Our university gait laboratory studies how people walk on artificial ankles. We want to build a pair of powered artificial ankles and feet that a healthy person wears on braced legs, below their own feet.

1. Quantity: two sets a year, built by us for our own experiments.
2. Wearer: 80 kg. Foot 250 mm long and 100 mm across the ball, ankle bones 75 mm across, calf 100 mm wide, knee axis 480 mm above the sole.
3. The wearer's sole stands no more than 200 mm above the floor.
4. Ankle moment: 120 N m at push-off and 45 N m continuously, at any ankle angle.
5. Ankle travel: at least 10 degrees toe up and 20 degrees toe down. The unloaded foot moves at 170 degrees a second or faster.
6. Ankle stiffness can be set anywhere from 650 to 900 N m/rad, at any ankle angle. The control computer changes it across that range within 15 seconds while the foot is off the ground.
7. The wearer's own knees stay free to bend at least 70 degrees, and cannot be forced past straight.
8. Everything the wearer carries weighs no more than 13 kg.
9. Supply: our 48 V bench supply, at 460 W rated draw. Our control computer connects by a fieldbus cable.
10. We record ankle moment, ankle and knee angles, and the turning rate of the shank.
11. The wearer holds a stop switch. After a stop, a loaded ankle may give way at no more than 100 degrees a second. The wearer always walks indoors under an overhead safety harness.
12. The wearer gets in and out without tools.
13. Parts and bought-in work for one set should stay within 25,000 euros.

## Design

The hard case is push-off: 120 N m at the ankle while the foot carries the wearer. I take 1.3 times body weight for the foot load, 80 × 9.81 × 1.3 = 1,020 N. The wearer's own ankle must be bypassed, so the leg stands in a rigid calf-and-foot shell with the machine's ankle below it.

**Where the drive goes**

A motor and reducer on the ankle axis would be compact, but would hang their mass 100 mm above the floor, where every swing has to throw it forward. I put a linear actuator behind the calf instead. Its top pivot lies 403 mm above the ankle and 122 mm behind it. Its lower end pulls on a heel pin 80 mm from the ankle axis.

The effective lever runs from 74 mm at full toe up to 80 mm. With a 4 mm lead ball screw the reduction is 2π × 74 / 4 = 116 at worst. At 90% efficiency, 120 N m needs 120 / (116 × 0.9) = 1.15 N m from the motor. A frameless 50 mm motor gives 1.4 N m peak and 0.5 rated, so the ankle gets 146 N m and 52 N m. At 4,000 rpm and the longest lever it turns at 190 degrees a second.

The pivots are only 427 mm apart with the foot square, and screw, spring, load cell and rod all lie between them. A motor with gearhead and coupling in line would take too much of that length. The frameless rotor sits on a hub keyed to the screw, in a housing 40 mm high between the pivot pins.

**A spring that can be shortened**

Swapping springs between trials would be cheap, but the computer has to change the stiffness. A movable lever would need its own slide in the full load path. I choose one coil spring and take coils out of work. A grooved sleeve screws into it, turned by a 16 mm gearmotor through a spur pair.

The spring has 7 mm wire on a 38 mm mean diameter. Between 3.85 and 1.35 working coils it gives 112 to 322 N/mm. To leave so few, the sleeve reaches a turn into the free coils even at the soft end. At 120 N m the actuator pulls 120 / 0.074 = 1.62 kN. That is 8FD/πd³ = 457 MPa in the wire, or about 590 with the curvature factor. The sleeve's lead angle is 6.5 degrees, so it holds its setting without a brake as long as friction stays above 0.11; if a loaded trial shows less, the gearmotor needs one. Its 2.5 turns take 900 / 90 = 10 s.

The nut lifts the spring against an upper collar. Two tie rods carry the force down to a lower block, a 2.5 kN load cell and the output rod. The cell therefore reads the force at the heel directly. Acetal tubes round the tie rods end the spring's travel. The upper pair is 75.5 mm long and stops its compression at 16.5 mm. At the lower pair's 62 mm it could travel 30 mm, but 3.85 coils close at 25, and at the stiff end the sleeve stands only 18 mm above the spring's lower seat. At the softest setting the stop comes at 1.85 kN, or 137 N m. With fewer than 2.5 working coils the coils close first, at 2.8 kN.

**Carrying the moment up the leg**

Two cheeks hold the top pivot and bend the uprights. Each takes 810 N at 118 mm from the upright's neutral axis, which is 96 N m. The uprights are 6 mm 7075 plate, 35 mm wide, deepened to 42 mm at the bracket. Even if one section took all of that moment, bending across the two countersunk screw holes would stay near 90 MPa. The extra depth keeps metal outside the screw heads. Two 6 mm dowels 50 mm apart carry the moment at about 2 kN each, and the screws only clamp. Separately drilled dowel holes would not line up well enough, so they are reamed through both pieces and the pieces stay a set.

At the ankle, a 12 mm 42CrMo4 shaft is clamped through the foot block and turns in two 6001 bearings. The worst case is the toe-up end stop. The block's horn meets the fork 41 mm above the axis, so 120 N m makes 2.9 kN. With the foot load that is about 1.55 kN a bearing and roughly 290 MPa in the shaft. Rubber buffers touch just before the metal.

The knee is a plain 10 mm pivot on each side. A polycentric hinge would follow the knee more closely, but costs more and complicates the angle reading. A set screw in each upright stops the knee at the wearer's own straight leg, 2.4 degrees a turn.

**What the wearer stands in**

The height limit makes me buy a low-profile prosthetic foot, which also gives a proper roll from heel to toe in an ordinary sports shoe. The ankle lies 100 mm up, and the fork, spacers, sole plate and insole put the sole at 181 mm.

Weight on the ball acts 100 mm ahead of the sole plate's solid part: 102 N m. A flat 3 mm nylon floor 80 mm wide would see 850 MPa, and I do not want to rely on thin side walls, so the floor is a ribbed 7075 plate standing on the fork through four metal spacers.

The shells then mainly hold the leg. Carbon laminate would be lighter and stiffer, but needs moulds for every wearer's shape. At two sets a year and this budget I sinter them in PA12 with 3 mm walls and melt in threaded inserts. A separate shin shell opens with its straps; without that, no foot could enter. Hook-and-loop straps and buckles close everything by hand.

**Making it**

Uprights and cheeks are laser-cut and bent. 7075-T6 cracks on tight bends, so the inside radius is 36 mm, six times the thickness. Fork, foot block, sole plate and the actuator's aluminium pieces are milled or turned from bar, and the steel pins are turned and nickel-plated. The shelf on the back is 5052 sheet, which takes a 3 mm bend. Liners, buffers and webbing are cut flat. Motors, ball screws, bearings, load cells, drives, feet and shoes are bought.

**Cables and stopping**

The drives and bus terminals ride on a back shelf. On the floor they would save the wearer their mass, but the tether would then hold two 32-pole looms and two motor cables. As drawn, two power leads and one data cable reach the floor, but the mass check below overturns this choice. Each leg has six keyed sockets on its bracket and a separate motor cable, and no plug fits a socket of another use.

The stop switch opens a loop that removes the 48 V and the drives' torque enable. A transistor then puts 1 ohm across each ankle motor's rectified phases, so the motor brakes itself even without a supply. There is no holding brake.

**Assembly and service**

Fork, shaft and foot go together first, then shell, sole plate, bracket and uprights. The actuator is built on the bench and pinned in next; knees, thigh cuffs, boards and straps follow. To release the actuator, I take out the heel clip and pin and two trunnion pins, pull the motor plug, the six loom plugs and the three board plugs of the load cell and the panel, and unscrew the panel, which leaves with the actuator.

**Check against the brief**

- Wearer: widths and knee height met. The length is only about 5 mm over the foot, so the fit at the toes is to be tested with a sock on. The shell takes a foot of about 255 mm, 104 mm at the ball, 81 mm between the faces of the ankle liner and 106 mm between the screw bosses at the calf; the wearer's widths there are 100, 75 and 100 mm. The knee axis is 479 mm above the sole, against 480. A longer foot needs a new shell.
- Sole height: met, 181 mm of the 200 allowed.
- Moment: to be tested. The drive gives 146 N m peak and 52 continuous at its shortest lever, but the structure has not yet been loaded, nor the motor's heating in its housing measured at 45 N m.
- Travel and speed: met, 13 up, 23 down, 190 degrees a second, where 10, 20 and 170 are asked.
- Stiffness: to be tested. I estimate that the bracket pivot gives about 3.2 mm at 120 N m. If all of that lies along the actuator, the spring's 112 to 322 N/mm become 92 to 197, which makes about 590 N m/rad at the soft end and longest lever and 1,080 at the stiff end and shortest. With a sleeve one turn shorter the stiff end would reach only about 740. The range is kept for a give between 1.5 and 4.8 mm; a stiffer bracket would lift the soft end past 650. The give must be measured, and it sets the sleeve's final length. Changing takes 10 s of the 15 allowed: met.
- Knee: bending met, 80 degrees even with the stop screw at its furthest setting, for a need of 70. The strength of the stop against being forced past straight is to be tested.
- Mass: missed. My estimate is 14.9 kg against 13. The pack on the back and the metal load path are the price. All the electronics on the back must go to the floor with their shelf, except the brake transistors, which stay on the belt, where a pulled cable cannot cut them off. The saving has to be weighed with the looms and motor cables that the tether gains, as they hang partly on the wearer.
- Supply: 48 V met, 460 W not shown. Two 200 W motors and a 60 W converter make 460 W at their outputs, and losses come on top. The draw over a step has to be worked out, and the drives' power limited if it is higher. Whether the bench supply gives the 20 A peaks has to be asked.
- Control computer: met, its fieldbus cable plugs in under the shelf and runs to the bus coupler.
- Recording: met, by load cell (2.5 kN, for 1.62 kN at 120 N m), encoders at ankle and knee, and a gyroscope on the shank.
- Stop: to be tested. I estimate 80 degrees a second under 120 N m.
- Entry without tools: met, every strap and belt opens at hook-and-loop tape or a hand buckle.
- Cost: not costed. The parts list must be priced against the 25,000 euros before release. Printed shells without moulds, bought feet and standard bearings serve it.

I have yet to put the move to the floor into the model that follows, and it holds up its release.

design.py (build123d, millimetres) builds the pieces and their assembly, and ends with product, the parts list, where each made piece names the folder of its shop programs. Part 1 of 4:

FILE: design.py
"""Powered ankle-knee ortho-prosthesis: two leg units, each with a free knee and a series-elastic ankle drive of adjustable stiffness, and a pack with their electronics."""

import functools
import math

from build123d import *


# Skeleton. On every link x points forward, y to the wearer's left and z up the link.
LEG_Y = 105
ANKLE_HEIGHT = 100
SHANK = 560
HEEL_PIN = (-77, -22)  # from the ankle, on the foot
PIVOT = (-122, 403)  # from the ankle, on the shank
ACTUATOR = math.dist(HEEL_PIN, PIVOT)
TOE_UP, TOE_DOWN, STOP_MARGIN = 13, 23, 2  # metal meets metal so far past the working range
KNEE_STRAIGHT, KNEE_BEND = 21, 96  # the thigh bars lean so far forward of the uprights on this wearer's straight leg, to which the stop screws are set

POSE = {"right": (-1, (292, 290), -2.4, -43, 10), "left": (1, (0, ANKLE_HEIGHT), -4, KNEE_STRAIGHT, 4)}
PACK = Pos(-134, 0, 1112) * Rot(-15, 0, 0) * Rot(0, -5, 0)

# Bars and knee
BAR_W, BAR_T, BAR_BEND_R, BAR_CORNER = 35, 6, 36, 3
LOW_Y, HIGH_Y = 48, 66  # inner faces of the uprights at the ankle and at the knee
CRANK = (205, 388)  # the uprights slope outward between these heights
SLOPE = math.degrees(math.atan2(HIGH_Y - LOW_Y, CRANK[1] - CRANK[0]))
ANKLE_R, ANKLE_WINDOW, KNEE_R = 19, 24, 20
PIVOT_D, BUSH_D, BUSH_FLANGE, SHIM = 10, 12, 17, 1
PLAY, PIVOT_PLAY, END_PLAY = 0.04, 0.08, 0.2  # clearances: off a shaft, off a pin in a pressed bush, and at each thrust face
PRESS, DOWEL_PRESS = 0.04, 0.02  # interference in reamed holes: of bushes and stop pins, and of dowels
ANKLE_PRESS, TIP_PRESS = 0.02, 0.01  # N7 seats of the outer rings, under size
STOP_D, STOP_R, STOP_SLOT = 8, 17, 8.6
STOP_SCREW, STOP_SPARE = (4, 10), 1  # a turn takes 2.4 degrees off the knee's extension, from 22 down to 5; at 12 the axes of the two cuffs are in line
HAUNCH, HAUNCH_Z = 7, (290, 385, 464, 500)  # the uprights are so much deeper at the back, where the bracket bends them most
HINGE_Y = HIGH_Y + BAR_T + SHIM
HINGE_LENGTH = 60
HINGE_SCREWS = [(x, y) for x in (36, 52) for y in (-9, 9)]
THIGH_BAR = (27, 68, 240)  # foot, bend and top, from the knee
FLARE = 5
THIGH_STRAPS = (32, 136)  # along the flared length
THIGH_SHELL_SCREWS = (45, 149)  # under the straps
PIN_HEAD_D, PIN_HEAD_T, PIN_SPANNER, PIN_THREAD = 21, 2.5, 7, 9.5
MAGNET_D, MAGNET_T, MAGNET_SUNK = 6, 3, 1
FORK_SCREWS = [(z, x) for z in (32, 52) for x in (-10.5, 10.5)]
FORK_DOWELS, FORK_DOWEL_D = [(23, 0), (60, 0)], 6  # they carry the ankle's moment into each upright, 2 kN each
CHEEK_SCREWS = [(z, x - HAUNCH / 2) for z in (422, 442) for x in (-13, 13)]
CHEEK_DOWELS = [(z, -HAUNCH / 2) for z in (402, 452)]  # on the bar's neutral axis; they carry the bracket's moment, 2.1 kN each, and the screws only clamp
SHELL_SCREWS = (190, 432)
INSTEP_Z, INSTEP_ANGLE, CALF_STRAP_Z = 120, 45, 416
FOREFOOT, FOREFOOT_Y, FOREFOOT_ANGLE = (124, 100), 61, 82
TAP = {2: 1.6, 2.5: 2.05, 3: 2.5, 4: 3.3, 5: 4.2, 6: 5, 8: 6.8}
CLEAR = {2: 2.4, 2.5: 2.9, 3: 3.4, 4: 4.5, 5: 5.5, 6: 6.6, 8: 9}
SINK = 2.24  # ISO 10642 head over thread
EDGE_BREAK = 0.3  # on the cut edges of the uprights and the shelf, which are too long to tumble

# Encoders and boards
BOARD_T, BOARD_CORNER, SPACER = 1.6, 2, 3
ENCODER, ENCODER_CORNER, ENCODER_HOLES = (24, 22), 6, [(-7.5, -6), (-7.5, 6)]
MOTOR_ENCODER = (24, 38)  # with its line drivers
COVER_D, COVER_H, COVER_ROOM, COVER_HOLES = 39, 13.5, 9.1, [(0, -16), (0, 16)]
NODE, NODE_AT, NODE_HOLES = (135, 35), 113, [(-42, 0), (42, 0)]  # its screws stand on the middle of the upright, where it bends least
AMPLIFIER, AMPLIFIER_Z, AMPLIFIER_HOLES = (44, 36), 68, [(-17.5, 0), (17.5, 0)]
POWER, POWER_AT, POWER_HOLES = (120, 100), (-30, 245), [(x, y) for x in (-55, 55) for y in (-45, 45)]
POWER_SPACER, INSULATOR_T = 7, 0.5  # its longest pins stand 3.4 under it
NODE_PLUG, AMPLIFIER_PLUGS = 36, (10, -7)
POWER_TERMINALS, POWER_INPUTS, POWER_PHASES = (41, 18, -2, -22, -42), (-4, 8, 20, 32), (40, 7)  # along its lower, left and upper edge
POWER_STIFFNESS = -41  # the plug for the stiffness motors' feed, on its upper edge
WRAP_AT, WRAP_W, WRAP_ROOM = 32, 22, 13
LEAD_WRAP, LEAD_WRAP_AT = (9, 2.4, 12), {-1: ((-50, -60, 133), (1, 0, -0.5)), 1: ((-42, -47, 155), (0.1, 0, -1))}  # outside, inside and length; place and way on the right and the left leg

# Shells: rows of height, back or front, half width and, on the calf shell, the reach of the foot.
WALL, LINER, INSOLE_T = 3, 3, 4
THIGH_ROWS = [(45, -89, 64.5), (100, -108, 68.3), (160, -129, 73.6), (210, -147, 78), (250, -160, 81.5)]
THIGH_TRIM = [(12, 76, 3), (12, 240, 3), (-80, 236, 200), (-175, 190, 0), (-110, 53, 0), (-40, 70, 150)]
# The widths take a foot of 104 across the ball, and ankle bones of 80 across inside the liner
SOLE_ROWS = [(64, -52, 33, 140), (65, -56, 37.5, 164), (68, -60, 42, 184), (74, -62, 44.5, 197), (84, -62, 45, 204)]
SOLE_ROOM = [(67, -51, 33.5, 154), (68, -54.5, 37, 166), (70.5, -57.5, 40, 181), (76, -59, 41.7, 193), (85, -59, 42, 200)]
CALF_ROWS = [(123, -59, 46.5, 204), (175, -54, 46.5, 204), (228, -54, 47, 204), (282, -62, 51, 204), (335, -72, 55.5, 204), (380, -74, 58, 204), (435, -66, 58.5, 204), (476, -61, 58, 204)]
FOOT_PLAN = [(0.12, 1.01), (0.29, 1.06), (0.46, 1.17), (0.63, 1.25), (0.8, 1.15), (0.94, 0.7)]
SHELL_EDGE, SHELL_TOP = 10, 465
CALF_TRIM = [(-90, 40, 0), (212, 40, 0), (212, 74, 0), (125, 119, 200), (SHELL_EDGE, 158, 45), (SHELL_EDGE, SHELL_TOP, 3), (-30, SHELL_TOP, 100), (-90, 455, 0)]
SHIN_ROWS = [(160, 38, 46.5), (194, 40.5, 46.5), (252, 49, 48.5), (313, 54, 54), (384, 57, 58), (435, 57, 58.5), (476, 56.5, 58)]
SHIN_TRIM = [(SHELL_EDGE + 1, 192, 0), (17, 169, 3), (52, 152, 10), (72, 172, 0), (72, 460, 0), (36, SHELL_TOP, 60), (SHELL_EDGE + 1, SHELL_TOP, 3)]
TONGUE, TONGUE_SUNK = (36, 44), 1.5  # half depth and half width of the shin shell's lower end, which lies under the instep strap
SHIN_LAND, SHIN_SCREWS = (18, 30), (-8, 8)  # a flat for each strap, and its two screws
SHIN_TABS, TAB_X, TAB_T, TAB_PLAY = [(215, 255), (375, 415)], (2, 18), 2, 0.8  # they reach in behind the calf shell's edges
BUILD_TILT = (40, -14, -23)  # the calf shell lies across the powder bed
FLOOR_Z, SOLE_PLATE_T, SOLE_SKIN = SOLE_ROOM[0][0], 10, 2
SOLE_SCREWS, SOLE_SPACER_D = [(x, side * y) for x, y in ((-38, 13), (10, 24)) for side in (-1, 1)], 11
FOOTBED = [(-55, 31, 33), (30, 40, 200), (136, 52, 70), (186, 26, 24)]
SOLE_RIBS = [(-47, 17, 8), (4, 32, 20), (26, 32, 40), (138, 25, 2), (138, 20, 2), (30, 14, 13)]
HEEL_POCKET = [(-29, 9, 5.5), (-4, 16, 5.5)]
HEEL_BLOCK = (60.5, 38.5)

# Straps. A curve: straight ahead of the screws, corner radius and angle, crown radius.
WEB_T, WEB_W, WEB_FLAT, STRAP_END, FOREFOOT_W, PATCH_W = 2, 40, 3, 14, 25, 50
THIGH_CURVE, CALF_CURVE, INSTEP_CURVE, FOREFOOT_CURVE = (18, 24, 62, 110), (18, 32, 60, 85), (44, 30, 60, 50), (14, 16, 65, 70)
FOREFOOT_TAIL, BUCKLE_BASE = 40, 3

# Calf bracket and plug panel
CHEEK_Y, CHEEK_CRANK, CHEEK_TAIL = 38, (-38, -70), 80
CHEEK = [(BAR_W / 2, 464, 2), (-107.8, 464, 3), (-142.5, 389.6, 13), (-110, 389.6, 13), (-101, 415, 12), (-82, 437, 6), (-BAR_W / 2 - HAUNCH, 434, 12), (-BAR_W / 2 - HAUNCH, 393, 3), (BAR_W / 2, 393, 2)]
CHEEK_TIES = [(-102, 445), (-88, 448)]  # holes for cable ties
PANEL_AT, PANEL_TILT, PANEL_LENGTH, PLUG_PITCH, PLUG_Y = (-116.2, 445.9), 25, 52, 18, 24
PLUGS = [(x, y) for x in (-PLUG_PITCH, 0, PLUG_PITCH) for y in (-PLUG_Y, PLUG_Y)]
PANEL_SCREWS = (-PLUG_PITCH / 2, PLUG_PITCH / 2)
# For each socket of the panel: its use, its poles, and the angle between its two keys, so that it takes only its own plug
KEYINGS = [("Toe-down", 3, 160), ("Toe-up", 3, 140), ("Signal", 4, 60), ("Stiffness", 6, 120), ("Encoder", 12, 80), ("Node", 4, 100)]
DATA_KEYING, MOTOR_KEYING, STOP_KEYING, LOOM_KEYING, TETHER_KEYING = 60, 100, 140, 60, 140  # likewise under the shelf
SOCKET_KEY = (1, 3, 3.5)  # a key's diameter, its way from the axis and its top
SOCKET_D, SOCKET_COLLAR, SOCKET_THREAD, SOCKET_BACK, PLUG_LENGTH = 10, 5, 6, 12, 40

# Ankle and foot
FORK_Z, FORK_BACK, FORK_TOP = (36, 46), (-66, 26), 65
NOTCH, NOTCH_W, NOTCH_R = -2, 34, 3.5  # the foot's horn meets its end, 41 above the ankle
RIB, HEEL_LAND = (-13, 22), (-53, -45)  # back and foot of the rib for the toe-up buffer; the land that stops the heel
HEEL_BOARD = 24.5  # middle of the left leg's amplifier, along the fork's slanted edge
ANKLE_BEARING = (12, 28, 8, 17.1)  # 6001: bore, outside, width, inner ring
BLOCK_W, BLOCK_BASE, CLEVIS_W, HEEL_PIN_D = 24, -52, 12.2, 8
KEEL_BOLTS, KEEL_T, KEEL_THREAD = (-28, 6), 10, 18
PAD, PAD_ROOM = (12, 24, 4), 3.2  # a buffer, and what is left of it at the stop
PAD_UP_Z, PAD_DOWN_X = 28, -37
SHAFT_END_D, END_WASHER_T = 16, 5
SHOE_ROWS = [(-104, 7, -72, -86, 2.4), (-101, 17, -52, -86, 2.6), (-96, 25, -26, -86, 2.9), (-85, 33, 0, -86, 3.2), (-65, 38, 14, -86, 3.4), (-30, 39, 20, -86, 3.4), (10, 40, 20, -86, 3),
             (35, 42, 14, -86, 2.6), (60, 45, 0, -86, 2.3), (90, 49, -19, -86, 2.3), (120, 49, -33, -86, 2.5), (150, 41, -40, -83, 2.7), (168, 29, -42, -77, 2.7), (177, 16, -47, -73, 2.5), (180, 6, -55, -71, 2.3)]  # x, half width, top, base, fullness
SHOE_ROOM = [(-98, 6, -68, -78, 2.4), (-95.5, 15, -50, -78, 2.6), (-91, 22, -28, -78, 2.9), (-82, 29, -6, -78, 3.2), (-65, 34, 9, -78, 3.4), (-30, 35, 16, -78, 3.4), (10, 36, 16, -78, 3),
             (35, 38, 9, -78, 2.6), (60, 41, -5, -78, 2.3), (90, 45, -24, -78, 2.3), (120, 45, -37, -78, 2.5), (148, 37, -44, -75, 2.7), (164, 26, -46, -70, 2.7), (172, 13, -52, -66, 2.5)]
SHOE_COLLAR = [(-120, -36, 0), (-73, -36, 8), (-58, 3, 12), (-6, -28, 30), (22, -22, 14), (31, 40, 0), (-120, 40, 0)]
SOLE_PLAN = [(-108, 0), (-98, 28), (-68, 43), (-25, 42), (20, 43), (65, 50), (112, 54), (155, 43), (176, 23), (183, 0)]
LACES = [(44, 9), (57, 2), (70, -6), (83, -14), (96, -22)]
OVERLAY, OUTSOLE_T = 1.5, 3
SHOE_VENTS = [[(50, -58, 3), (128, -68, 5), (126, -52, 8), (72, -36, 8)], [(-56, -44, 2), (-46, -64, 6), (22, -70, 1.5)], [(104, -39, 3), (150, -48, 20), (176, -46, 1), (176, -10, 0), (112, -10, 0)]]
LACE_VENTS, LACE_VENT_W = [((-2, -46), (10, -35)), ((16, -50), (35, -30)), ((33, -55), (53, -35))], 9  # mesh between the stays of the laces: foot and top

# Actuator. Heights are from the pivot, with the foot square to the shank.
MOTOR_W, MOTOR_R, MOTOR_TOP, MOTOR_BOTTOM, MOTOR_FLOOR = 56, 14, 7, -33, -16
STATOR, STATOR_Z = (50, 30.4, 20), -15  # frameless motor 50 x 14
ROTOR, ROTOR_Z = (29.6, 22, 16), -13
LAND_W, LAND_Y = 16, CHEEK_Y - SHIM
PILOT, PILOT_PLAY, TRUNNION_LENGTH, TRUNNION_KEY = (8, 3.5), 0.03, 11.5, (5, 4)  # of the trunnion pins: pilot, length in the housing and hexagon socket
CAP_T, CAP_ROOM, CAP_LEAD, CAP_LEAD_D = 5, 46, (17.4, 0), 10
CAP_BOSS_D, CAP_BOSS_H = 5, 0.6  # under the encoder board, to keep its vias and tracks off the metal
CAP_CEILING = BOARD_T + CAP_BOSS_H
CAP_SCREWS = [(x, y) for x in (-21, 21) for y in (-21, 21)]
SCREW_BEARING, BEARING_Z = (8, 22, 7, 12.5), -32  # 708
TIP_BEARING = (6, 13, 5, 8.2)  # 686
FLANGE_D, FLANGE_T, NECK_D, NECK_BORE, NECK_END = 41, 3.5, 22, 17, -64
FLANGE_Z = MOTOR_BOTTOM - 0.1  # clear of the housing, so that the spigot clamps the bearings
FLANGE_SCREWS = [(x, y) for x in (-11, 11) for y in (-11, 11)]
MOTOR_SOCKET_Z, MOTOR_LEAD_X = -25, -18
SOCKET_FLANGE, SOCKET_SCREWS, SOCKET_WAY = (14.5, 28, 2), [(0, -11), (0, 11)], 11
LEAD_ROOM, LEAD_FLOOR = (20, 9), -31  # takes the slack of the phase leads
SCREW_D, LEAD, SCREW_TOP, HUB_NUT_Z, KEY = 12, 4, 3, -5, (2, 10, -10.8)  # ball screw 12 x 4
BALL_NUT, BALL_NUT_FLATS = (24, 28, 20, 9), (22, 8)  # body and M20 x 1 nose; spanner flats
ROD_D, ROD_AT, ROD_FLATS = 6, 20, (5, 8, 10)  # spanner flats: across, length and way from the shoulder
GUIDE_SEAT, GUIDE_STUD = (3, 8), (10, 8)  # of the guide rods, in the steady and in the housing
TIE_R, TIE_ANGLE = 30, 60  # the tie rods stand to the sides, so that the lower block clears the heel of the shell
GUIDES, TIES = [(ROD_AT, -ROD_AT), (-ROD_AT, ROD_AT)], [(TIE_R * math.cos(a), TIE_R * math.sin(a)) for a in map(math.radians, (TIE_ANGLE, TIE_ANGLE + 180))]
ROD_R = ROD_AT * math.sqrt(2)
SLIDE_BUSH_D, CAGE_W = 8, 52
CAGE = [(side * x, side * y, r) for side in (1, -1) for x, y, r in ((CAGE_W / 2, 35, 11), (-CAGE_W / 2, 25, 6))]
COLLAR_Z, GRIP, GEAR_ROOM, COLLAR_BORE, ROOM_D, LID_T = -136, 20.5, 5, 38.4, 47, 2.5
COLLAR_H = GRIP + GEAR_ROOM
TIE_SEAT, TIE_STUD = (7, 20), (11, 14)  # of the tie rods, in the lower block and in the collar
WIRE, COIL_D, PITCH, COILS, SPRING_TOP = 7, 38, 13.5, 7.4, -119.2
SPRING_BOTTOM = SPRING_TOP - COILS * PITCH
SEAT_PLAY, SLEEVE_PLAY, GROOVE_ANGLE = 0.15, 0.5, 30  # round the wire: in the fixed seats, and in the sleeve, which takes the coils' errors of diameter and pitch
RUNOUT_CUTTER, RUNOUT_DEPTH, RUNOUT_LAND, RUNOUT_PAST = 12, 3, 0.8, 0.2  # where the ridge of a fixed seat runs out in a face, it is milled back to a blunt start
SLEEVE_D, SLEEVE_BORE, SLOT_W, SLOT_FLOOR, CROSS_SLOT = 37.6, 26, 5, 14.7, 4
SLEEVE_NOSE = (29.8, 2)  # diameter and length of the chamfers in which its crest runs out
SLEEVE_CAP = (23.5, 1.5, 5)  # bore, flange and spigot
SLEEVE_Z, SLEEVE_TURNS = COLLAR_Z - PITCH, 2.5  # its tip as drawn, and its stroke: 3.85 to 1.35 working coils, 112 to 322 N/mm
MODULE, GEAR_TEETH, PINION_TEETH, BACKLASH, FACE = 0.5, 90, 28, 0.05, 4.8
GEAR_Z = COLLAR_Z + GRIP + (GEAR_ROOM - FACE) / 2
GEAR_JOURNAL, GEAR_H = 42, FACE + LID_T  # the gear runs in the lid
SLEEVE_LENGTH, SLOT_END = GEAR_Z + GEAR_H - SLEEVE_Z + SLEEVE_TURNS * PITCH, GEAR_Z - SLEEVE_Z
PINION_X = MODULE * (GEAR_TEETH + PINION_TEETH) / 2
PINION_HUB, GEARMOTOR_SCREWS = (10, 5), (-5.5, 5.5)
GEARMOTOR_D, GEARMOTOR = 16, (23, 26, 5)  # lengths of its three-stage gearhead, its motor and its encoder
GEARMOTOR_WAY = (18, -17.5)  # diameter and top of the recess in the motor housing; at the toe-down stop the gearmotor ends 1.9 below it
SEAT_Z, SEAT_T = -228, 5
PLUG_D, PLUG_NOSE, PLUG_H, PLUG_LIP = 42, 32.4, 21.5, 4  # a whole turn of its ridge lies over the wire
PLUG_DOWEL, PLUG_DOWEL_AT = (3, 8), (16.5, 0)
SPRING_PUSH, SPRING_PULL = 10, 16.5  # to its stops, as the rod pushes the heel down and pulls it up; at the stiff end the sleeve stands 18.2 above the spring plug
TUBE_D, TUBE_HEAD, TUBE_SEAT, TUBE_PRESS = 10, (12, 4), 5, 0.1  # the spring's stops, round the tie rods
STEADY_Z, STEADY_T, STEADY_W, SWITCH_SCREW, NUT_BUFFER_T = -259, 7, 22, 8, 5
FLAG_R, PLATE_FLAG_SUNK, BLOCK_FLAG_SUNK = 14.5, 3.3, 6  # pockets of the magnets that trip the limit switches across 7 of air
YOKE_Z, YOKE_T, LOAD_CELL = -307, 12, (18, 12)
OUTPUT_D, OUTPUT_LENGTH, OUTPUT_THREAD, TOMMY_D = 12, 79, 16, 4
OUTPUT_Z = YOKE_Z - LOAD_CELL[1] - OUTPUT_LENGTH
TIE_Z, TIE_TOP = YOKE_Z + YOKE_T - TIE_SEAT[0], COLLAR_Z + TIE_SEAT[1]
TUBE_Z = (YOKE_Z + YOKE_T - TUBE_SEAT, COLLAR_Z + TUBE_SEAT)
TUBE_LENGTH, LONG_TUBE_LENGTH = SEAT_Z - SPRING_PUSH - TUBE_Z[0], TUBE_Z[1] - SPRING_PULL - SEAT_Z - SEAT_T

# Pack. Its origin is the middle of the corner between shelf and back plate.
SHEET, SHELF_W, SHELF_DEPTH, SHELF_WING, PLATE_W, PLATE_HEIGHT = 3, 250, 96, 16, 216, 320
GUARD_D, GUARD_WALL, GUARD_R = 10, 2, 25
GUARD_Y, GUARD_BACK = SHELF_W / 2 - 6, 6 - SHELF_DEPTH
GUARD_SCREWS = [(-36, -GUARD_Y), (-36, GUARD_Y), (GUARD_BACK, -40), (GUARD_BACK, 40)]
GUARD_KNEE, GUARD_HORN, GUARD_HOLE = 12, (48, 60), 4.2
BACK_PAD_T, BACK_PAD = 25, [(105, 20, 15), (105, 150, 12), (56, 150, 5), (56, 318, 15)]
PLATE_WINDOWS = [(-48, 39, 80, 46), (48, 39, 80, 46), (-70, 85, 40, 26), (70, 85, 40, 26), (0, 148, 128, 76), (POWER_AT[0], 249, 96, 90)]  # y, z, width and height
BELT_SCREWS, POST_D, POST_THREAD, STRAP_HEAD = [(-34, 83), (34, 83)], 16, 11, 14
BELT_Z, BELT_W, BELT_T, BELT_R, BELT_BACK, BELT_SIDE, BELT_WING, BINDING_W, BUCKLE_W = 75, 104, 4, 98, 100, 24, 32, 16, 60
BELT_X = SHEET + BACK_PAD_T + WEB_T
TAIL, TAIL_DROP, TAIL_ROUND, TAIL_LEAD, FOLD_R = 190, 67, 42, 22, 2  # the belt's free end: length, fall, where it leaves the waist, straight before its fold
SLIDER, SLIDER_AT = (18, 40, 7), 110  # the slider on it: length, width and thickness; way from the fold
SHOULDER_Y, SHOULDER_Z, SHOULDER_R = 80, (185, 304), (60, 92)
SHOULDER_BUCKLE_Z, SHOULDER_SPARE, CLINCH_D = 290, 85, 5.4
RAIL_Z, RAIL_LENGTH, RAIL_SCREWS = 118, 176, (-78, 78)
TERMINALS_Y, TERMINALS, TERMINAL_W, CONVERTER_Y = -86, 8, 12, 56
DUCT_Y, DUCT_Z, DUCT_SCREWS = -98, 175, (-90, 90)
DRIVE_AT, DRIVE_SCREWS, DRIVE_FLANGE = [(-57, -56), (-57, 56)], (-33, 33), 5
RESISTOR_AT, RESISTOR_SCREWS = (62, 240), (-36, 36)
SOCKET_X = -19
TETHER_Y, DATA_Y, SWITCH_Y, LOOM_Y, MOTOR_CABLE_Y = -88, 0, 88, 56, 26
HAND_SWITCH = Pos(236, 230, 1224) * Rot(0, 110, 0)

# How the looms hang: points in the room, or on a shank.
LOOMS = {"right": [("world", (-158, -80, 985)), ("world", (-178, -80, 905)), ("world", (-214, -72, 838)), ("world", (-202, -62, 802)), ("world", (-153, -55, 786)), ("world", (-100, -55, 742)), ("world", (-68, -58, 645)),
                   ("shank", (-312, 40, 288)), ("shank", (-234, 20, 243)), ("shank", (-175, -12, 268)), ("shank", (-157, -30, 334), (-0.1, 0, 1)), ("shank", (-167, -24, 380))],
         "left": [("world", (-165, 38, 985)), ("world", (-184, 55, 915)), ("world", (-235, 80, 819)), ("world", (-311, 95, 700)), ("world", (-381, 100, 599)), ("world", (-394, 102, 530)),
                  ("shank", (-342, 0, 408), (0.72, 0, -0.7)), ("shank", (-286, 0, 370)), ("shank", (-226, 0, 380))]}
LOOM_WRAPS, LOOM_WRAP = {"right": (4, 10), "left": (6,)}, (26, 15.8, 30)  # the points that are wrapped; outside, inside and length
MOTOR_CABLES = {"right": [("world", (-150, -50, 990)), ("world", (-146, -45, 880)), ("world", (-136, -32, 760)), ("world", (-103, -36, 618)), ("world", (-82, -40, 476)), ("shank", (-327, 60, 120)), ("shank", (-280, 52, 95)),
                          ("shank", (-211, 36, 142)), ("shank", (-166, 18, 228)), ("shank", (-158, 4, 300))],
                "left": [("world", (-152, 16, 990)), ("world", (-168, 36, 905)), ("world", (-220, 62, 801)), ("world", (-275, 76, 691)), ("world", (-344, 84, 599)), ("world", (-370, 86, 516)),
                         ("shank", (-314, -18, 375)), ("shank", (-270, -14, 345)), ("shank", (-215, -4, 360))]}
TETHER = [(-143, -112, 989), (-134, -128, 866), (-122, -148, 710), (-111, -150, 536), (-90, -150, 396), (-74, -150, 290), (-46, -150, 203), (-24, -152, 114), (8, -175, 50), (62, -250, 14), (114, -330, 10), (175, -387, 10)]
SUPPLY_PLUG, COMPUTER_PLUG = Pos(270, -465, 13) * Rot(0, 0, 140) * Rot(0, 90, 0), Pos(284, -438, 7.5) * Rot(0, 0, 140) * Rot(0, 90, 0)


# Outlines, strips and lofts

BASE = (Align.CENTER, Align.CENTER, Align.MIN)
HANG = (Align.CENTER, Align.CENTER, Align.MAX)


def polar(length, angle):
    return Vector(length * math.cos(math.radians(angle)), length * math.sin(math.radians(angle)))


def turned(x, z, angle):
    """A point of the side view after a toe-down turn about the ankle."""
    v = Vector(x, z).rotate(Axis.Z, -angle)
    return v.X, v.Y


def outline(corners):
    """A face through corners (x, y, radius)."""
    runs = []
    for k, (x, y, r) in enumerate(corners):
        at = Vector(x, y)
        back, on = ((Vector(*corners[j % len(corners)][:2]) - at).normalized() for j in (k - 1, k + 1))
        half = math.acos(back.dot(on)) / 2
        reach = r / math.tan(half)
        runs.append((at + back * reach, at + (back + on).normalized() * (r / math.sin(half) - r), at + on * reach, r))
    edges = []
    for (a, m, b, r), following in zip(runs, runs[1:] + runs[:1]):
        edges += [Edge.make_three_point_arc(a, m, b)] if r else []
        edges += [Edge.make_line(b, following[0])] if (following[0] - b).length > 1e-6 else []
    face = Face(Wire(edges))
    return face if face.normal_at().Z > 0 else -face


def strip(path, thickness, start=(0, 0), heading=0):
    """The section of a bent strip. path: straight lengths and bends (angle, inside radius); the thickness lies to the left."""
    at, near, far = Vector(*start), [], []
    first = Edge.make_line(at, at + polar(thickness, heading + 90))
    for step in path:
        if isinstance(step, tuple):
            angle, radius = step
            swing = radius + thickness if angle > 0 else -radius
            centre = at + polar(swing, heading + 90)
            for edges, r in ((near, swing), (far, swing - thickness)):
                edges.append(Edge.make_three_point_arc(*(centre - polar(r, heading + 90 + angle * f) for f in (0, 0.5, 1))))
            heading += angle
            at = centre - polar(swing, heading + 90)
        else:
            across, to = polar(thickness, heading + 90), at + polar(step, heading)
            near.append(Edge.make_line(at, to))
            far.append(Edge.make_line(at + across, to + across))
            at = to
    return Face(Wire([*near, Edge.make_line(at, at + polar(thickness, heading + 90)), *far[::-1], first]))


def joggle(before, run, offset, after):
    """The path of a bar that steps aside by offset over run."""
    angle = math.degrees(math.atan2(offset, run))
    cuts = [(BAR_BEND_R + BAR_T * (a > 0)) * math.tan(math.radians(abs(angle) / 2)) for a in (angle, -angle)]
    return [before - cuts[0], (angle, BAR_BEND_R), math.hypot(run, offset) - sum(cuts), (-angle, BAR_BEND_R), after - cuts[1]]


def even(rows, count):
    """Rows at even steps, on curves that pass through the given ones and never overshoot them."""
    steps = [math.hypot(b[0] - a[0], max(abs(v - u) for u, v in zip(a[1:], b[1:]))) for a, b in zip(rows, rows[1:])]
    rates = [[(v - u) / h for u, v in zip(a, b)] for a, b, h in zip(rows, rows[1:], steps)]
    slopes = [rates[0], *([2 * p * q / (p + q) if p * q > 0 else 0 for p, q in zip(a, b)] for a, b in zip(rates, rates[1:])), rates[-1]]
    out = []
    for i in range(count):
        s, k = i * sum(steps) / (count - 1), 0
        while k < len(steps) - 1 and s > steps[k]:
            s, k = s - steps[k], k + 1
        t, h = s / steps[k], steps[k]
        out.append([(1 + 2 * t) * (1 - t) ** 2 * a + t * (1 - t) ** 2 * h * p + t * t * (3 - 2 * t) * b + t * t * (t - 1) * h * q for a, b, p, q in zip(rows[k], rows[k + 1], slopes[k], slopes[k + 1])])
    return out


def quarter(depth, width, fullness, steps=4):
    """Points of a quarter oval, from the end of its depth to the end of its width."""
    return [(depth * abs(math.cos(a)) ** (2 / fullness), width * math.sin(a) ** (2 / fullness)) for a in (k * math.pi / 2 / steps for k in range(steps + 1))]


def ring(half, z):
    """A closed curve at height z through the points of its left half."""
    points = [*half, *((x, -y) for x, y in half[-2:0:-1])]
    return Wire([Edge.make_spline([Vector(x, y, z) for x, y in points], periodic=True, parameters=list(range(len(points) + 1)))])


@functools.cache
def thigh_form(inset=0):
    sections = []
    for z, back, half in even(THIGH_ROWS, 6):
        rear = [(x - 10, y) for x, y in quarter(back + 10 + inset * 1.06, half - inset, 2.05, 5)]
        sections.append(ring([(70, 0), (62, half / 2), (42, half - 8 - inset), (16, half - 1 - inset), *rear[::-1]], z))
    return Solid.make_loft(sections)


@functools.cache
def calf_form(inset=0):
    sole = SOLE_ROWS if not inset else SOLE_ROOM if inset < WALL + 0.01 else []
    rows = sole + [(z, back + inset, half - inset, toe - inset) for z, back, half, toe in CALF_ROWS]
    return Solid.make_loft([ring([(toe, 0), *((toe * f, half * g) for f, g in FOOT_PLAN[::-1]), *quarter(back, half, 2.15)[::-1]], z) for z, back, half, toe in even(rows, 36 if sole else 16)])


@functools.cache
def shin_form(inset=0):
    return Solid.make_loft([ring([*quarter(-40, half - inset, 2.15)[:-1], *quarter(front - inset, half - inset, 2.15)[::-1]], z) for z, front, half in even(SHIN_ROWS, 12)])


def last(rows):
    """The shape of a shoe through rows of x, half width, top, base and fullness."""
    sections = []
    for x, half, top, base, fullness in even(rows, 26):
        side = quarter(half, top - base, fullness, 6)
        points = [Vector(x, y, base + z) for y, z in (*side, *((-y, z) for y, z in side[-2::-1]))]
        sections.append(Wire([Edge.make_spline(points, parameters=list(range(len(points)))), Edge.make_line(points[-1], points[0])]))
    return Solid.make_loft(sections)


def side_view(face, half_width, mode=Mode.ADD):
    """Extrudes a face of the side view (x, z) to both sides."""
    with BuildSketch(Plane.XZ) as view:
        add(face)
    return extrude(view.sketch, half_width, both=True, mode=mode)


def pin(d, low, high, at=((0, 0),), mode=Mode.ADD):
    """Round stock, or a bore, between two heights."""
    with Locations(*((x, y, low) for x, y in at)):
        Cylinder(d / 2, high - low, align=BASE, mode=mode)


def bore(d, low, high, at=((0, 0),)):
    pin(d, low, high, at, Mode.SUBTRACT)


def block(x, y, z, mode=Mode.ADD):
    """A box between pairs of limits."""
    with Locations((sum(x) / 2, sum(y) / 2, sum(z) / 2)):
        Box(abs(x[1] - x[0]), abs(y[1] - y[0]), abs(z[1] - z[0]), mode=mode)


def spun(profile, mode=Mode.ADD):
    """Revolves a profile of (radius, height) about z."""
    with BuildSketch(Plane.XZ) as section:
        add(outline([(r, z, 0) for r, z in profile]))
    return revolve(section.sketch, Axis.Z, mode=mode)


def drilled(places, d, depth, sink=0):
    """Holes into the faces whose frames are given, with a countersink of that diameter."""
    with Locations(*places):
        Cylinder(d / 2, depth, align=HANG, mode=Mode.SUBTRACT)
        if sink:
            Cone(d / 2, sink / 2, (sink - d) / 2, align=HANG, mode=Mode.SUBTRACT)


def tapped(places, d, depth, core=None):
    """Blind threads, drilled three pitches deeper."""
    core = core or TAP[d]
    deep = depth + 3 * (d - core)
    drilled(places, d, depth)
    drilled(places, core, deep)
    with Locations(*(place * Pos(0, 0, -deep) for place in places)):
        Cone(0, core / 2, core * 0.3, align=HANG, mode=Mode.SUBTRACT)


def break_edges(sheet, thickness):
    """Chamfers both rims of every cut face of a piece of sheet."""
    across = lambda e: e.geom_type == GeomType.LINE and abs(e.length - thickness) < 0.05
    chamfer([e for face in sheet.faces() if any(map(across, face.edges())) for e in face.edges() if not across(e)], EDGE_BREAK)


def on(points, z=0, frame=Pos()):
    return [frame * Pos(x, y, z) for x, y in points]


def facing(at, way, x_dir=None):
    return Location(Plane(origin=at, x_dir=x_dir, z_dir=way))


def flank(side, y, x=0, z=0):
    """A frame on one side of a link: its x runs up the link and its z outward."""
    return facing((x, side * y, z), (0, side, 0), (0, 0, 1))


FLIP = Rot(180, 0, 0)


def groove_half_width(past, play):
    """Half the width of a spring groove, so far past the wire's centre toward the groove's root."""
    return (WIRE / 2 + play) / math.cos(math.radians(GROOVE_ANGLE / 2)) - past * math.tan(math.radians(GROOVE_ANGLE / 2))


def spring_groove(way, crest, play, bottom, low, high):
    """Cuts the spring's seat, inward (-1) or outward (1) from the diameter crest, between two heights of a piece whose origin lies at bottom in the actuator."""
    mouth, root = way * (crest - COIL_D) / 2 - 0.2, WIRE / 2 + play
    corners = [(COIL_D / 2 + way * past, 0, sign * groove_half_width(past, play)) for past, sign in ((mouth, -1), (root, -1), (root, 1), (mouth, 1))]
    turn = Solid.sweep(Face(Wire.make_polygon(corners)), Wire([Edge.make_helix(PITCH, PITCH, COIL_D / 2)]), is_frenet=True)
    z = SPRING_TOP - bottom - PITCH * math.ceil((SPRING_TOP - bottom - low + WIRE) / PITCH)
    while z < high + WIRE:
        add(Pos(0, 0, z) * turn, mode=Mode.SUBTRACT)
        z += PITCH


def runout(way, crest, bottom, face, up):
    """The wall of the cut that takes off a fixed seat's ridge where it thins out in a face, which looks up (1) or down (-1): an arc, anticlockwise."""
    root, mouth = WIRE / 2 + SEAT_PLAY, way * (crest - COIL_D) / 2
    depths = groove_half_width(root, SEAT_PLAY), groove_half_width(mouth, SEAT_PLAY) + RUNOUT_LAND
    first, last = sorted(round((bottom + face - up * depth - SPRING_TOP) * 360 / PITCH) for depth in depths)
    return Edge.make_three_point_arc(*(polar(COIL_D / 2 + way * (root + RUNOUT_PAST), a) for a in (first, (first + last) / 2, last)))


def blunt_start(way, crest, bottom, face, up):
    wall = runout(way, crest, bottom, face, up)
    with BuildSketch(Plane.XY.offset(face)) as cut:
        SlotArc(Edge.make_three_point_arc(*(wall @ f * (1 - way * RUNOUT_CUTTER / 2 / wall.radius) for f in (0, 0.5, 1))), RUNOUT_CUTTER)
    extrude(cut.sketch, RUNOUT_DEPTH, dir=(0, 0, -up), mode=Mode.SUBTRACT)


def spur(teeth):
    """The outline of an involute gear, 20 degrees, with a tooth on x."""
    pitch = MODULE * teeth / 2
    base, root, tip = pitch * math.cos(math.radians(20)), pitch - 1.25 * MODULE, pitch + MODULE
    roll = lambda r: math.tan(a := math.acos(min(base / r, 1))) - a
    half = lambda r: math.degrees((math.pi * MODULE / 2 - BACKLASH) / 2 / pitch + roll(pitch) - roll(r))
    edges = []
    for k in range(teeth):
        rise, fall = ([polar(r, 360 * k / teeth + way * half(r)) for r in (root, pitch, tip)] for way in (-1, 1))
        edges += [Edge.make_three_point_arc(*rise), Edge.make_line(rise[2], fall[2]), Edge.make_three_point_arc(*fall[::-1]), Edge.make_line(fall[0], polar(root, 360 * (k + 1) / teeth - half(root)))]
    return Face(Wire(edges))


# Thigh and knee. A bar's x runs up the leg and its z outward.

FLARE_CUT = (BAR_BEND_R + BAR_T) * math.tan(math.radians(FLARE / 2))
FLARED_LENGTH = THIGH_BAR[2] - THIGH_BAR[1]
THIGH_BAR_PATH = [THIGH_BAR[1] - THIGH_BAR[0] - FLARE_CUT, (FLARE, BAR_BEND_R), FLARED_LENGTH - FLARE_CUT]
FLARED = Pos(THIGH_BAR[1], 0, 0) * Rot(0, -FLARE, 0)
THIGH_BAR_Y = HINGE_Y - BAR_T


def on_thigh_bar(side, along, out=0):
    return flank(side, THIGH_BAR_Y) * FLARED * Pos(along, 0, out)


def make_thigh_shell():
    with BuildPart() as shell:
        add(thigh_form())
        add(thigh_form(WALL), mode=Mode.SUBTRACT)
        with Locations(*(on_thigh_bar(side, 0) for side in (-1, 1))):
            Box(FLARED_LENGTH + 5, 30, 7, align=(Align.MIN, Align.CENTER, Align.MAX))
        side_view(outline(THIGH_TRIM), 100, Mode.INTERSECT)
        drilled([on_thigh_bar(side, along) for side in (-1, 1) for along in THIGH_SHELL_SCREWS], 5, 8)
        drilled([on_thigh_bar(side, along) for side in (-1, 1) for along in THIGH_STRAPS], 5, 1.5)  # room for the tips of the strap screws
    return shell.part


def liner(form, x, z):
    with BuildPart() as pad:
        add(form(WALL + 0.05))
        block(x, (-100, 100), z, Mode.INTERSECT)
        add(form(WALL + 0.05 + LINER), mode=Mode.SUBTRACT)
    return pad.part


LINERS = {"thigh": ((-170, -20), (80, 196)), "calf": ((-80, -18), (190, 450)), "ankle": ((-80, 8), (126, 178)), "shin": ((18, 70), (205, 450))}


def make_thigh_liner():
    return liner(thigh_form, *LINERS["thigh"])


def make_thigh_bar():
    with BuildPart() as bar:
        side_view(strip(THIGH_BAR_PATH, BAR_T, (THIGH_BAR[0], 0)), BAR_W / 2)
        fillet(bar.edges().filter_by(lambda e: abs(e.length - BAR_T) < 1e-3 and abs(e.center().X - THIGH_BAR[1]) > 10), BAR_CORNER)
        drilled(on(HINGE_SCREWS, BAR_T), 4, BAR_T)
        drilled(on([(x, 0) for x in THIGH_STRAPS], BAR_T, FLARED), 4, BAR_T)
        drilled(on([(x, 0) for x in THIGH_SHELL_SCREWS], BAR_T, FLARED), CLEAR[4], BAR_T, 4 * SINK)
    return bar.part


def make_hinge_head():
    with BuildPart() as head:
        with BuildSketch():
            Circle(KNEE_R)
            add(outline([(0, -BAR_W / 2, 0), (HINGE_LENGTH, -BAR_W / 2, 4), (HINGE_LENGTH, BAR_W / 2, 4), (0, BAR_W / 2, 0)]))
        extrude(amount=BAR_T)
        drilled(on([(0, 0)], BAR_T), BUSH_D, BAR_T, BUSH_D + 0.6)
        drilled(on([(STOP_R, 0)], BAR_T), STOP_D - PRESS, BAR_T, STOP_D + 0.6)
        drilled(on(HINGE_SCREWS, BAR_T), CLEAR[4], BAR_T, 4 * SINK)
        drilled(on(COVER_HOLES, BAR_T), 2.5, BAR_T)
    return head.part


def make_pivot_bush():
    r, inside, face = (BUSH_D + PRESS) / 2, PIVOT_D / 2, END_PLAY - SHIM
    with BuildPart() as bush:
        spun([(inside + 0.3, face), (BUSH_FLANGE / 2, face), (BUSH_FLANGE / 2, 0), (r, 0), (r, BAR_T - 0.6), (r - 0.3, BAR_T - 0.1), (inside + 0.3, BAR_T - 0.1), (inside, BAR_T - 0.4), (inside, face + 0.3)])
    return bush.part


def make_pivot_washer():
    with BuildPart() as washer:
        pin(PIN_HEAD_D, 0, SHIM)
        bore(PIVOT_D + 0.4, 0, SHIM)
    return washer.part


JOURNAL, PIN_RELIEF = BAR_T + 2 * SHIM + END_PLAY, (4.6, 2)


def make_pivot_pin():
    """10 mm shoulder screw with a flat head, tightened by the knee nut; on the outer side it carries the encoder's magnet."""
    r, top, neck = (PIVOT_D - PIVOT_PLAY) / 2, JOURNAL + PIN_HEAD_T, PIN_RELIEF[0] / 2
    with BuildPart() as pivot_pin:
        spun([(0, -PIN_THREAD), (2.4, -PIN_THREAD), (3, 0.6 - PIN_THREAD), (3, -PIN_RELIEF[1]), (neck, -PIN_RELIEF[1]), (neck, 0), (r - 0.3, 0), (r, 0.3), (r, JOURNAL),
              (PIN_HEAD_D / 2, JOURNAL), (PIN_HEAD_D / 2, top - 0.8), (PIN_HEAD_D / 2 - 0.8, top), (0, top)])
        bore(MAGNET_D + 0.1, top - MAGNET_SUNK, top)
        bore(2.5, JOURNAL, top, [(-PIN_SPANNER, 0), (PIN_SPANNER, 0)])
    return pivot_pin.part


COVER_SEAT = COVER_H - 2.5


def make_encoder_cover():
    with BuildPart() as cover:
        pin(COVER_D, 0, COVER_H)
        fillet(cover.edges().sort_by(Axis.Z)[-1], 1.5)
        with BuildSketch():
            RectangleRounded(ENCODER[0] + 1, ENCODER[1] + 1, ENCODER_CORNER + 0.5)
        extrude(amount=COVER_ROOM, mode=Mode.SUBTRACT)
        bore(CLEAR[2.5], 0, COVER_H, COVER_HOLES)
        block((-3, 3), (COVER_HOLES[1][1] - 2.6, COVER_D), (COVER_SEAT, COVER_H), Mode.SUBTRACT)
        block((-3, 3), (-COVER_D, COVER_HOLES[0][1] + 2.6), (COVER_SEAT, COVER_H), Mode.SUBTRACT)
        bore(3, COVER_ROOM, COVER_ROOM + 3.2, ENCODER_HOLES)
        block((6, COVER_D), (-7.5, 7.5), (0, COVER_ROOM), Mode.SUBTRACT)  # way for the plug and its lead
    return cover.part


def strap_half(half_width, curve, tail):
    """The path of half a strap from the middle of its front; without a tail it ends before the corner."""
    straight, corner, angle, crown = curve
    a = math.radians(angle)
    taken = corner * (1 - math.cos(a)) + WEB_FLAT * math.sin(a) + crown * math.cos(a)
    return [half_width - taken, (angle - 90, crown), WEB_FLAT] + [(-angle, corner), straight + tail] * bool(tail)


def overlying(curve):
    """The curve of a flap that lies on a strap's front."""
    straight, corner, angle, crown = curve
    a = math.radians(angle)
    step = WEB_T / (1 - math.cos(a))
    return straight + step * math.sin(a), corner + WEB_T - step, angle, crown + WEB_T


def strap_reach(curve):
    """From a strap's screws to the inside of its front."""
    straight, corner, angle, crown = curve
    a = math.radians(angle)
    return straight + corner * math.sin(a) + WEB_FLAT * math.cos(a) + crown * (1 - math.sin(a))


def shin_screws(curve, out=0):
    """The screws in the front of a strap, so far out from its inside."""
    return [facing((strap_reach(curve) + out, 0, z), (1, 0, 0)) for z in SHIN_SCREWS]


def strap(half_width, curve, tails, width=WEB_W, flare=0, holes=(True, True), shin_hole=0):
    """Webbing round the front of the leg, with a tail on its left, its right or both; on flared bars its halves meet in a mitre."""
    halves, screw = [], Pos(0, -half_width, 0) * Rot(flare, 0, 0)
    for tail, hole in zip(tails, holes):
        with BuildPart(mode=Mode.PRIVATE) as half:
            with BuildSketch(screw):
                with Locations((0, half_width)):
                    add(strip(strap_half(half_width + 5, curve, tail), WEB_T, (strap_reach(curve), 5), -90))
            extrude(amount=width / 2, both=True)
            if tail and hole:
                drilled([screw * Rot(90, 0, 0) * Pos(0, 0, WEB_T)], CLEAR[4], WEB_T)
            split(bisect_by=Plane.XZ, keep=Keep.TOP)
        halves.append(half.part)
    with BuildPart() as band:
        add(halves[0].mirror(Plane.XZ))
        add(halves[1])
        if shin_hole:
            drilled(shin_screws(curve, WEB_T), shin_hole, WEB_T)
    return band.part


# A strap of loop tape is screwed to the left bar, and its flap of hook tape to the right one
THIGH_STRAP_AT = [on_thigh_bar(1, along, BAR_T).position for along in THIGH_STRAPS]
STRAPS = {"Forefoot strap": (FOREFOOT_Y + BUCKLE_BASE / 2, FOREFOOT_CURVE, (STRAP_END, FOREFOOT_TAIL), FOREFOOT_W, 0, (True, False), 0)}
CLOSURES = {"Lower thigh": (THIGH_STRAP_AT[0].Y, THIGH_CURVE, FLARE), "Upper thigh": (THIGH_STRAP_AT[1].Y, THIGH_CURVE, FLARE), "Calf": (HIGH_Y + BAR_T, CALF_CURVE, 0), "Instep": (LOW_Y + BAR_T, INSTEP_CURVE, 0)}
for closure, (span, bow, lean) in CLOSURES.items():
    screwed = closure in ("Calf", "Instep")  # to the shin shell; the screws' heads lie in holes of the flap
    STRAPS[f"{closure} strap"] = (span, bow, (STRAP_END, 0), WEB_W, lean, (True, False), CLEAR[3] * screwed)
    STRAPS[f"{closure} flap"] = (span, overlying(bow), (0, STRAP_END), WEB_W, lean, (False, True), 8 * screwed)


def make_lower_thigh_strap():
    return strap(*STRAPS["Lower thigh strap"])


def make_lower_thigh_flap():
    return strap(*STRAPS["Lower thigh flap"])


def make_upper_thigh_strap():
    return strap(*STRAPS["Upper thigh strap"])


def make_upper_thigh_flap():
    return strap(*STRAPS["Upper thigh flap"])


# Shank

UPRIGHT_PATH = joggle(CRANK[0] + ANKLE_R, CRANK[1] - CRANK[0], HIGH_Y - LOW_Y, SHANK + KNEE_R - CRANK[1])
SLOPED = Pos(CRANK[0], 0, 0) * Rot(0, -SLOPE, 0)
HIGH_FACE = HIGH_Y - LOW_Y + BAR_T


STOP_AT = polar(STOP_R, KNEE_STRAIGHT)
STOP_FACE = polar(STOP_R, KNEE_STRAIGHT + STOP_SPARE).Y + STOP_D / 2
STOP_HOLE, STOP_THREAD = facing((SHANK + STOP_AT.X, BAR_W / 2, HIGH_FACE - BAR_T / 2), (0, 1, 0)), BAR_W / 2 - STOP_FACE
UPRIGHT_PINS = [p * FLIP for p in on(FORK_DOWELS) + on(CHEEK_DOWELS, HIGH_FACE - BAR_T)]


def upright_outline(length=SHANK):
    lost, front = math.degrees((STOP_SLOT - STOP_D) / 2 / STOP_R), BAR_W / 2
    haunch = [(z + length - SHANK, -front - deeper, 60) for z, deeper in zip(HAUNCH_Z, (0, HAUNCH, HAUNCH, 0))]
    with BuildSketch() as view:
        add(outline([(0, -front, 0), *haunch, (length, -front, 0), (length, STOP_FACE, 0), (length + KNEE_R, STOP_FACE, 0.8), (length + KNEE_R, front, 2), (0, front, 0)]))  # its horn holds the stop screw
        Circle(ANKLE_R)
        Circle(ANKLE_WINDOW / 2, mode=Mode.SUBTRACT)
        with Locations((length, 0)):
            Circle(KNEE_R)
        ends = (KNEE_STRAIGHT - KNEE_BEND + lost, KNEE_STRAIGHT - KNEE_BEND / 2, KNEE_STRAIGHT - lost)
        SlotArc(Edge.make_three_point_arc(*(Vector(length, 0) + polar(STOP_R, a) for a in ends)), STOP_SLOT, mode=Mode.SUBTRACT)  # way of the stop pin
        with Locations((length + STOP_AT.X - STOP_SCREW[0] / 2 - 1, STOP_FACE)):
            Rectangle(KNEE_R, STOP_D / 2, align=(Align.MIN, Align.MAX), mode=Mode.SUBTRACT)
        fillet(view.vertices().filter_by(lambda v: abs(math.dist((v.X, v.Y), (length, 0)) - KNEE_R) < 1e-3 and v.X > length - 5 and v.Y < 0), 0.8)
        fillet(view.vertices().filter_by_position(Axis.X, length - KNEE_R, length - 5), BAR_CORNER)
    return view.sketch

UPRIGHT_HOLES = [  # frames, thread, and whether it is tapped or countersunk
    (on(FORK_SCREWS, BAR_T) + on(CHEEK_SCREWS, HIGH_FACE), 5, False),
    ([Pos(SHELL_SCREWS[0], 0, BAR_T), Pos(SHELL_SCREWS[1], 0, HIGH_FACE)], 4, False),
    ([Pos(INSTEP_Z, 0, BAR_T), Pos(CALF_STRAP_Z, 0, HIGH_FACE)], 4, True),
    ([Pos(SHANK, 0, HIGH_FACE)], 6, True),
]
SENSOR_THREADS = [  # they stay open on the inner uprights, so their mouths are chamfered
    (on(COVER_HOLES, BAR_T), 2.5),
    (on(AMPLIFIER_HOLES, BAR_T, Pos(AMPLIFIER_Z, 0, 0)) + on(NODE_HOLES, BAR_T, SLOPED * Pos(NODE_AT, 0, 0)), 3),
]


@functools.cache
def make_left_upright():
    with BuildPart() as upright:
        side_view(strip(UPRIGHT_PATH, BAR_T, (-ANKLE_R, 0)), BAR_W)
        extrude(upright_outline(), 2 * HIGH_FACE, both=True, mode=Mode.INTERSECT)
        break_edges(upright, BAR_T)
        for places, d, threaded in UPRIGHT_HOLES:
            drilled(places, d if threaded else CLEAR[d], BAR_T, 0 if threaded else d * SINK)
        for places, d in SENSOR_THREADS:
            drilled(places, d, BAR_T, d + 2 * EDGE_BREAK)
        drilled(UPRIGHT_PINS, FORK_DOWEL_D, BAR_T, FORK_DOWEL_D + 0.6)
        drilled([STOP_HOLE], STOP_SCREW[0], STOP_THREAD)
    return upright.part


def mirrored(shape):
    with BuildPart() as other:
        add(mirror(shape, Plane.XZ, mode=Mode.PRIVATE))
    return other.part


def make_right_upright():
    return mirrored(make_left_upright())


CHEEK_FRONT_Y = HIGH_Y - BAR_T
CHEEK_PATH = joggle(BAR_W / 2 + 1 - CHEEK_CRANK[0], CHEEK_CRANK[0] - CHEEK_CRANK[1], CHEEK_Y - CHEEK_FRONT_Y, CHEEK_TAIL)
PANEL = facing((PANEL_AT[0], 0, PANEL_AT[1]), (-polar(1, PANEL_TILT).X, 0, polar(1, PANEL_TILT).Y), (polar(1, PANEL_TILT).Y, 0, polar(1, PANEL_TILT).X))
PANEL_SCREWS_AT = [(PANEL * Pos(along, 0, -BAR_T / 2)).position for along in PANEL_SCREWS]


@functools.cache
def make_right_cheek():
    with BuildPart() as cheek:
        with BuildSketch():
            add(strip(CHEEK_PATH, BAR_T, (BAR_W / 2 + 1, -CHEEK_FRONT_Y), 180))
        extrude(amount=SHANK)
        side_view(outline(CHEEK), 100, Mode.INTERSECT)
        drilled([flank(-1, HIGH_Y, x, z) for z, x in CHEEK_SCREWS], 5, BAR_T)
        drilled([flank(-1, HIGH_Y, x, z) for z, x in CHEEK_DOWELS], FORK_DOWEL_D - DOWEL_PRESS, BAR_T, FORK_DOWEL_D + 0.6)
        drilled([flank(-1, HIGH_Y, 0, z) for z in (CALF_STRAP_Z, SHELL_SCREWS[1])], CLEAR[4], BAR_T)
        drilled([flank(-1, CHEEK_Y + BAR_T, *PIVOT)], BUSH_D, BAR_T, BUSH_D + 0.6)
        drilled([flank(-1, CHEEK_Y + BAR_T, x, z) for x, z in CHEEK_TIES + [(p.X, p.Z) for p in PANEL_SCREWS_AT]], CLEAR[3], BAR_T)
    return cheek.part


def make_left_cheek():
    return mirrored(make_right_cheek())


PANEL_EDGE_HOLES = [facing((along, side * CHEEK_Y, -BAR_T / 2), (0, side, 0)) for side in (-1, 1) for along in PANEL_SCREWS]


def make_plug_panel():
    with BuildPart() as panel:
        block((-PANEL_LENGTH / 2, PANEL_LENGTH / 2), (-CHEEK_Y, CHEEK_Y), (-BAR_T, 0))
        with BuildSketch():
            RectangleRounded(PANEL_LENGTH - 14, 24, 6)
        extrude(amount=-BAR_T, mode=Mode.SUBTRACT)
        bore(SOCKET_D, -BAR_T, 0, PLUGS)
        tapped(PANEL_EDGE_HOLES, 3, 7)
    return panel.part


SHELL_INSERTS = [flank(side, y, x, z) for side in (-1, 1) for y, x, z in ((LOW_Y, 0, SHELL_SCREWS[0]), (CHEEK_FRONT_Y, 0, SHELL_SCREWS[1]), (FOREFOOT_Y, *FOREFOOT))]


def make_calf_shell():
    with BuildPart() as shell:
        add(calf_form())
        with BuildSketch(Plane.XY.offset(FORK_Z[1])):  # heel block
            Ellipse(*HEEL_BLOCK)
            with Locations((ANKLE_R, 0)):
                Rectangle(50, 80, align=(Align.MIN, Align.CENTER), mode=Mode.SUBTRACT)
        extrude(amount=34)
        add(calf_form(WALL), mode=Mode.SUBTRACT)
        with Locations(*SHELL_INSERTS):
            Cylinder(9, 7, align=HANG)
        side_view(outline(CALF_TRIM), 100, Mode.INTERSECT)
        with BuildSketch(Plane.XY.offset(FORK_Z[1])):  # the heel block is hollow between the spacers
            Ellipse(HEEL_BLOCK[0] - WALL, HEEL_BLOCK[1] - WALL)
            with Locations((ANKLE_R - WALL, 0)):
                Rectangle(50, 80, align=(Align.MIN, Align.CENTER), mode=Mode.SUBTRACT)
            with Locations(*SOLE_SCREWS):
                Circle(SOLE_SPACER_D / 2 + 2.5, mode=Mode.SUBTRACT)
        extrude(amount=SOLE_ROWS[0][0] - FORK_Z[1] - 0.5, mode=Mode.SUBTRACT)
        drilled(SHELL_INSERTS, 5, 8)
        bore(SOLE_SPACER_D + 0.5, FORK_Z[1], FLOOR_Z + 1, SOLE_SCREWS)
    with BuildPart() as tilted:
        add(Rot(*BUILD_TILT) * shell.part)
    return tilted.part


def make_calf_liner():
    return liner(calf_form, *LINERS["calf"])


def make_ankle_liner():
    return liner(calf_form, *LINERS["ankle"])


CALF_STRAP, INSTEP = Pos(0, 0, CALF_STRAP_Z), Pos(0, 0, INSTEP_Z) * Rot(0, -INSTEP_ANGLE, 0)
SHIN_STRAPS = [(CALF_STRAP, CALF_CURVE), (INSTEP, INSTEP_CURVE)]
SHIN_INSERTS = [at * screw for at, curve in SHIN_STRAPS for screw in shin_screws(curve)]


def tongue(inset=0, mode=Mode.ADD):
    with BuildSketch(INSTEP) as section:
        with Locations((strap_reach(INSTEP_CURVE) - TONGUE_SUNK - TONGUE[0], 0)):
            Ellipse(TONGUE[0] - inset, TONGUE[1] - inset, rotation=180)
    extrude(section.sketch, WEB_W + inset, both=True, mode=mode)


def shin_tabs(x, inset, thickness):
    with BuildPart(mode=Mode.PRIVATE) as tabs:
        for z in SHIN_TABS:
            block(x, (-100, 100), z)
        add(shin_form(inset), mode=Mode.INTERSECT)
        add(shin_form(inset + thickness), mode=Mode.SUBTRACT)
    return tabs.part


def make_shin_shell():
    """Screwed to the calf strap and to the instep strap, with which it swings open; closed, its tabs hold it in line with the calf shell."""
    with BuildPart() as shell:
        add(shin_form())
        tongue()
        for at, curve in SHIN_STRAPS:
            with Locations(at * Pos(strap_reach(curve), 0, 0)):
                Box(10, *SHIN_LAND, align=(Align.MAX, Align.CENTER, Align.CENTER))
        add(shin_form(WALL), mode=Mode.SUBTRACT)
        tongue(WALL, Mode.SUBTRACT)
        side_view(outline(SHIN_TRIM), 100, Mode.INTERSECT)
        add(shin_tabs((SHELL_EDGE + 1, TAB_X[1]), WALL / 2, WALL))
        add(shin_tabs(TAB_X, WALL + TAB_PLAY, TAB_T))
        drilled(SHIN_INSERTS, 4, 6)
    return shell.part


def make_shin_liner():
    return liner(shin_form, *LINERS["shin"])


def both_halves(corners):
    return outline([*corners, *((x, -y, r) for x, y, r in corners[::-1])])


def make_sole_plate():
    """A closed floor under the whole foot, on two ribs that run out under the ball."""
    with BuildPart() as plate:
        with BuildSketch():
            add(both_halves(SOLE_RIBS))
            add(both_halves(HEEL_POCKET), mode=Mode.SUBTRACT)
        extrude(amount=SOLE_PLATE_T - SOLE_SKIN)
        with BuildSketch(Plane.XY.offset(SOLE_PLATE_T - SOLE_SKIN)):
            add(both_halves(FOOTBED))
        extrude(amount=SOLE_SKIN)
        drilled(on(SOLE_SCREWS, SOLE_PLATE_T), CLEAR[5], SOLE_PLATE_T, 5 * SINK)
    return plate.part


def make_sole_spacer():
    """Carries the sole plate on the fork, so that no screw clamps nylon."""
    return bushing(SOLE_SPACER_D, CLEAR[5], FLOOR_Z - FORK_Z[1])


def make_insole():
    with BuildPart() as insole:
        with BuildSketch():
            add(both_halves(FOOTBED))
        extrude(amount=INSOLE_T)
    return insole.part


def make_calf_strap():
    return strap(*STRAPS["Calf strap"])


def make_calf_flap():
    return strap(*STRAPS["Calf flap"])


def make_instep_strap():
    return strap(*STRAPS["Instep strap"])


def make_instep_flap():
    return strap(*STRAPS["Instep flap"])


def make_forefoot_strap():
    return strap(*STRAPS["Forefoot strap"])


INSTEP_FRONT = strap_half(LOW_Y + BAR_T, INSTEP_CURVE, 0)[0]
PATCH_BENDS = [(INSTEP_CURVE[2] - 90, INSTEP_CURVE[3] + 2 * WEB_T), WEB_FLAT, (-35, INSTEP_CURVE[1] + WEB_T), WEB_FLAT]
PATCH_PATH = [*PATCH_BENDS[::-1], 2 * INSTEP_FRONT, *PATCH_BENDS]


def about_middle(path, thickness, width):
    """A symmetric band, whose middle straight lies along x with its thickness toward y."""
    k = len(path) // 2
    with BuildPart() as band:
        with BuildSketch():
            add(strip([path[k] / 2, *path[k + 1:]], thickness))
            mirror(about=Plane.YZ)
        extrude(amount=width / 2, both=True)
    return band.part


def make_instep_patch():
    return about_middle(PATCH_PATH, WEB_T, PATCH_W)


def board(size, holes, d=3.2, corner=BOARD_CORNER):
    with BuildPart() as bare:
        with BuildSketch():
            RectangleRounded(*size, corner)
        extrude(amount=BOARD_T)
        bore(d, 0, BOARD_T, holes)
    return bare.part


def make_encoder_board():
    return board(ENCODER, ENCODER_HOLES, 2.2, ENCODER_CORNER)


def make_motor_encoder_board():
    return board(MOTOR_ENCODER, ENCODER_HOLES, 2.2, ENCODER_CORNER)


def make_node_board():
    return board(NODE, NODE_HOLES)


def make_amplifier_board():
    return board(AMPLIFIER, AMPLIFIER_HOLES)


def make_power_board():
    return board(POWER, POWER_HOLES)


def make_insulator():
    """Lies between the power board's pins and the back plate."""
    with BuildPart() as foil:
        with BuildSketch():
            RectangleRounded(*POWER, BOARD_CORNER)
        extrude(amount=INSULATOR_T)
        bore(CLEAR[3], 0, INSULATOR_T, POWER_HOLES)
    return foil.part


# Ankle and foot

FORK_INNER = LOW_Y - ANKLE_BEARING[2]
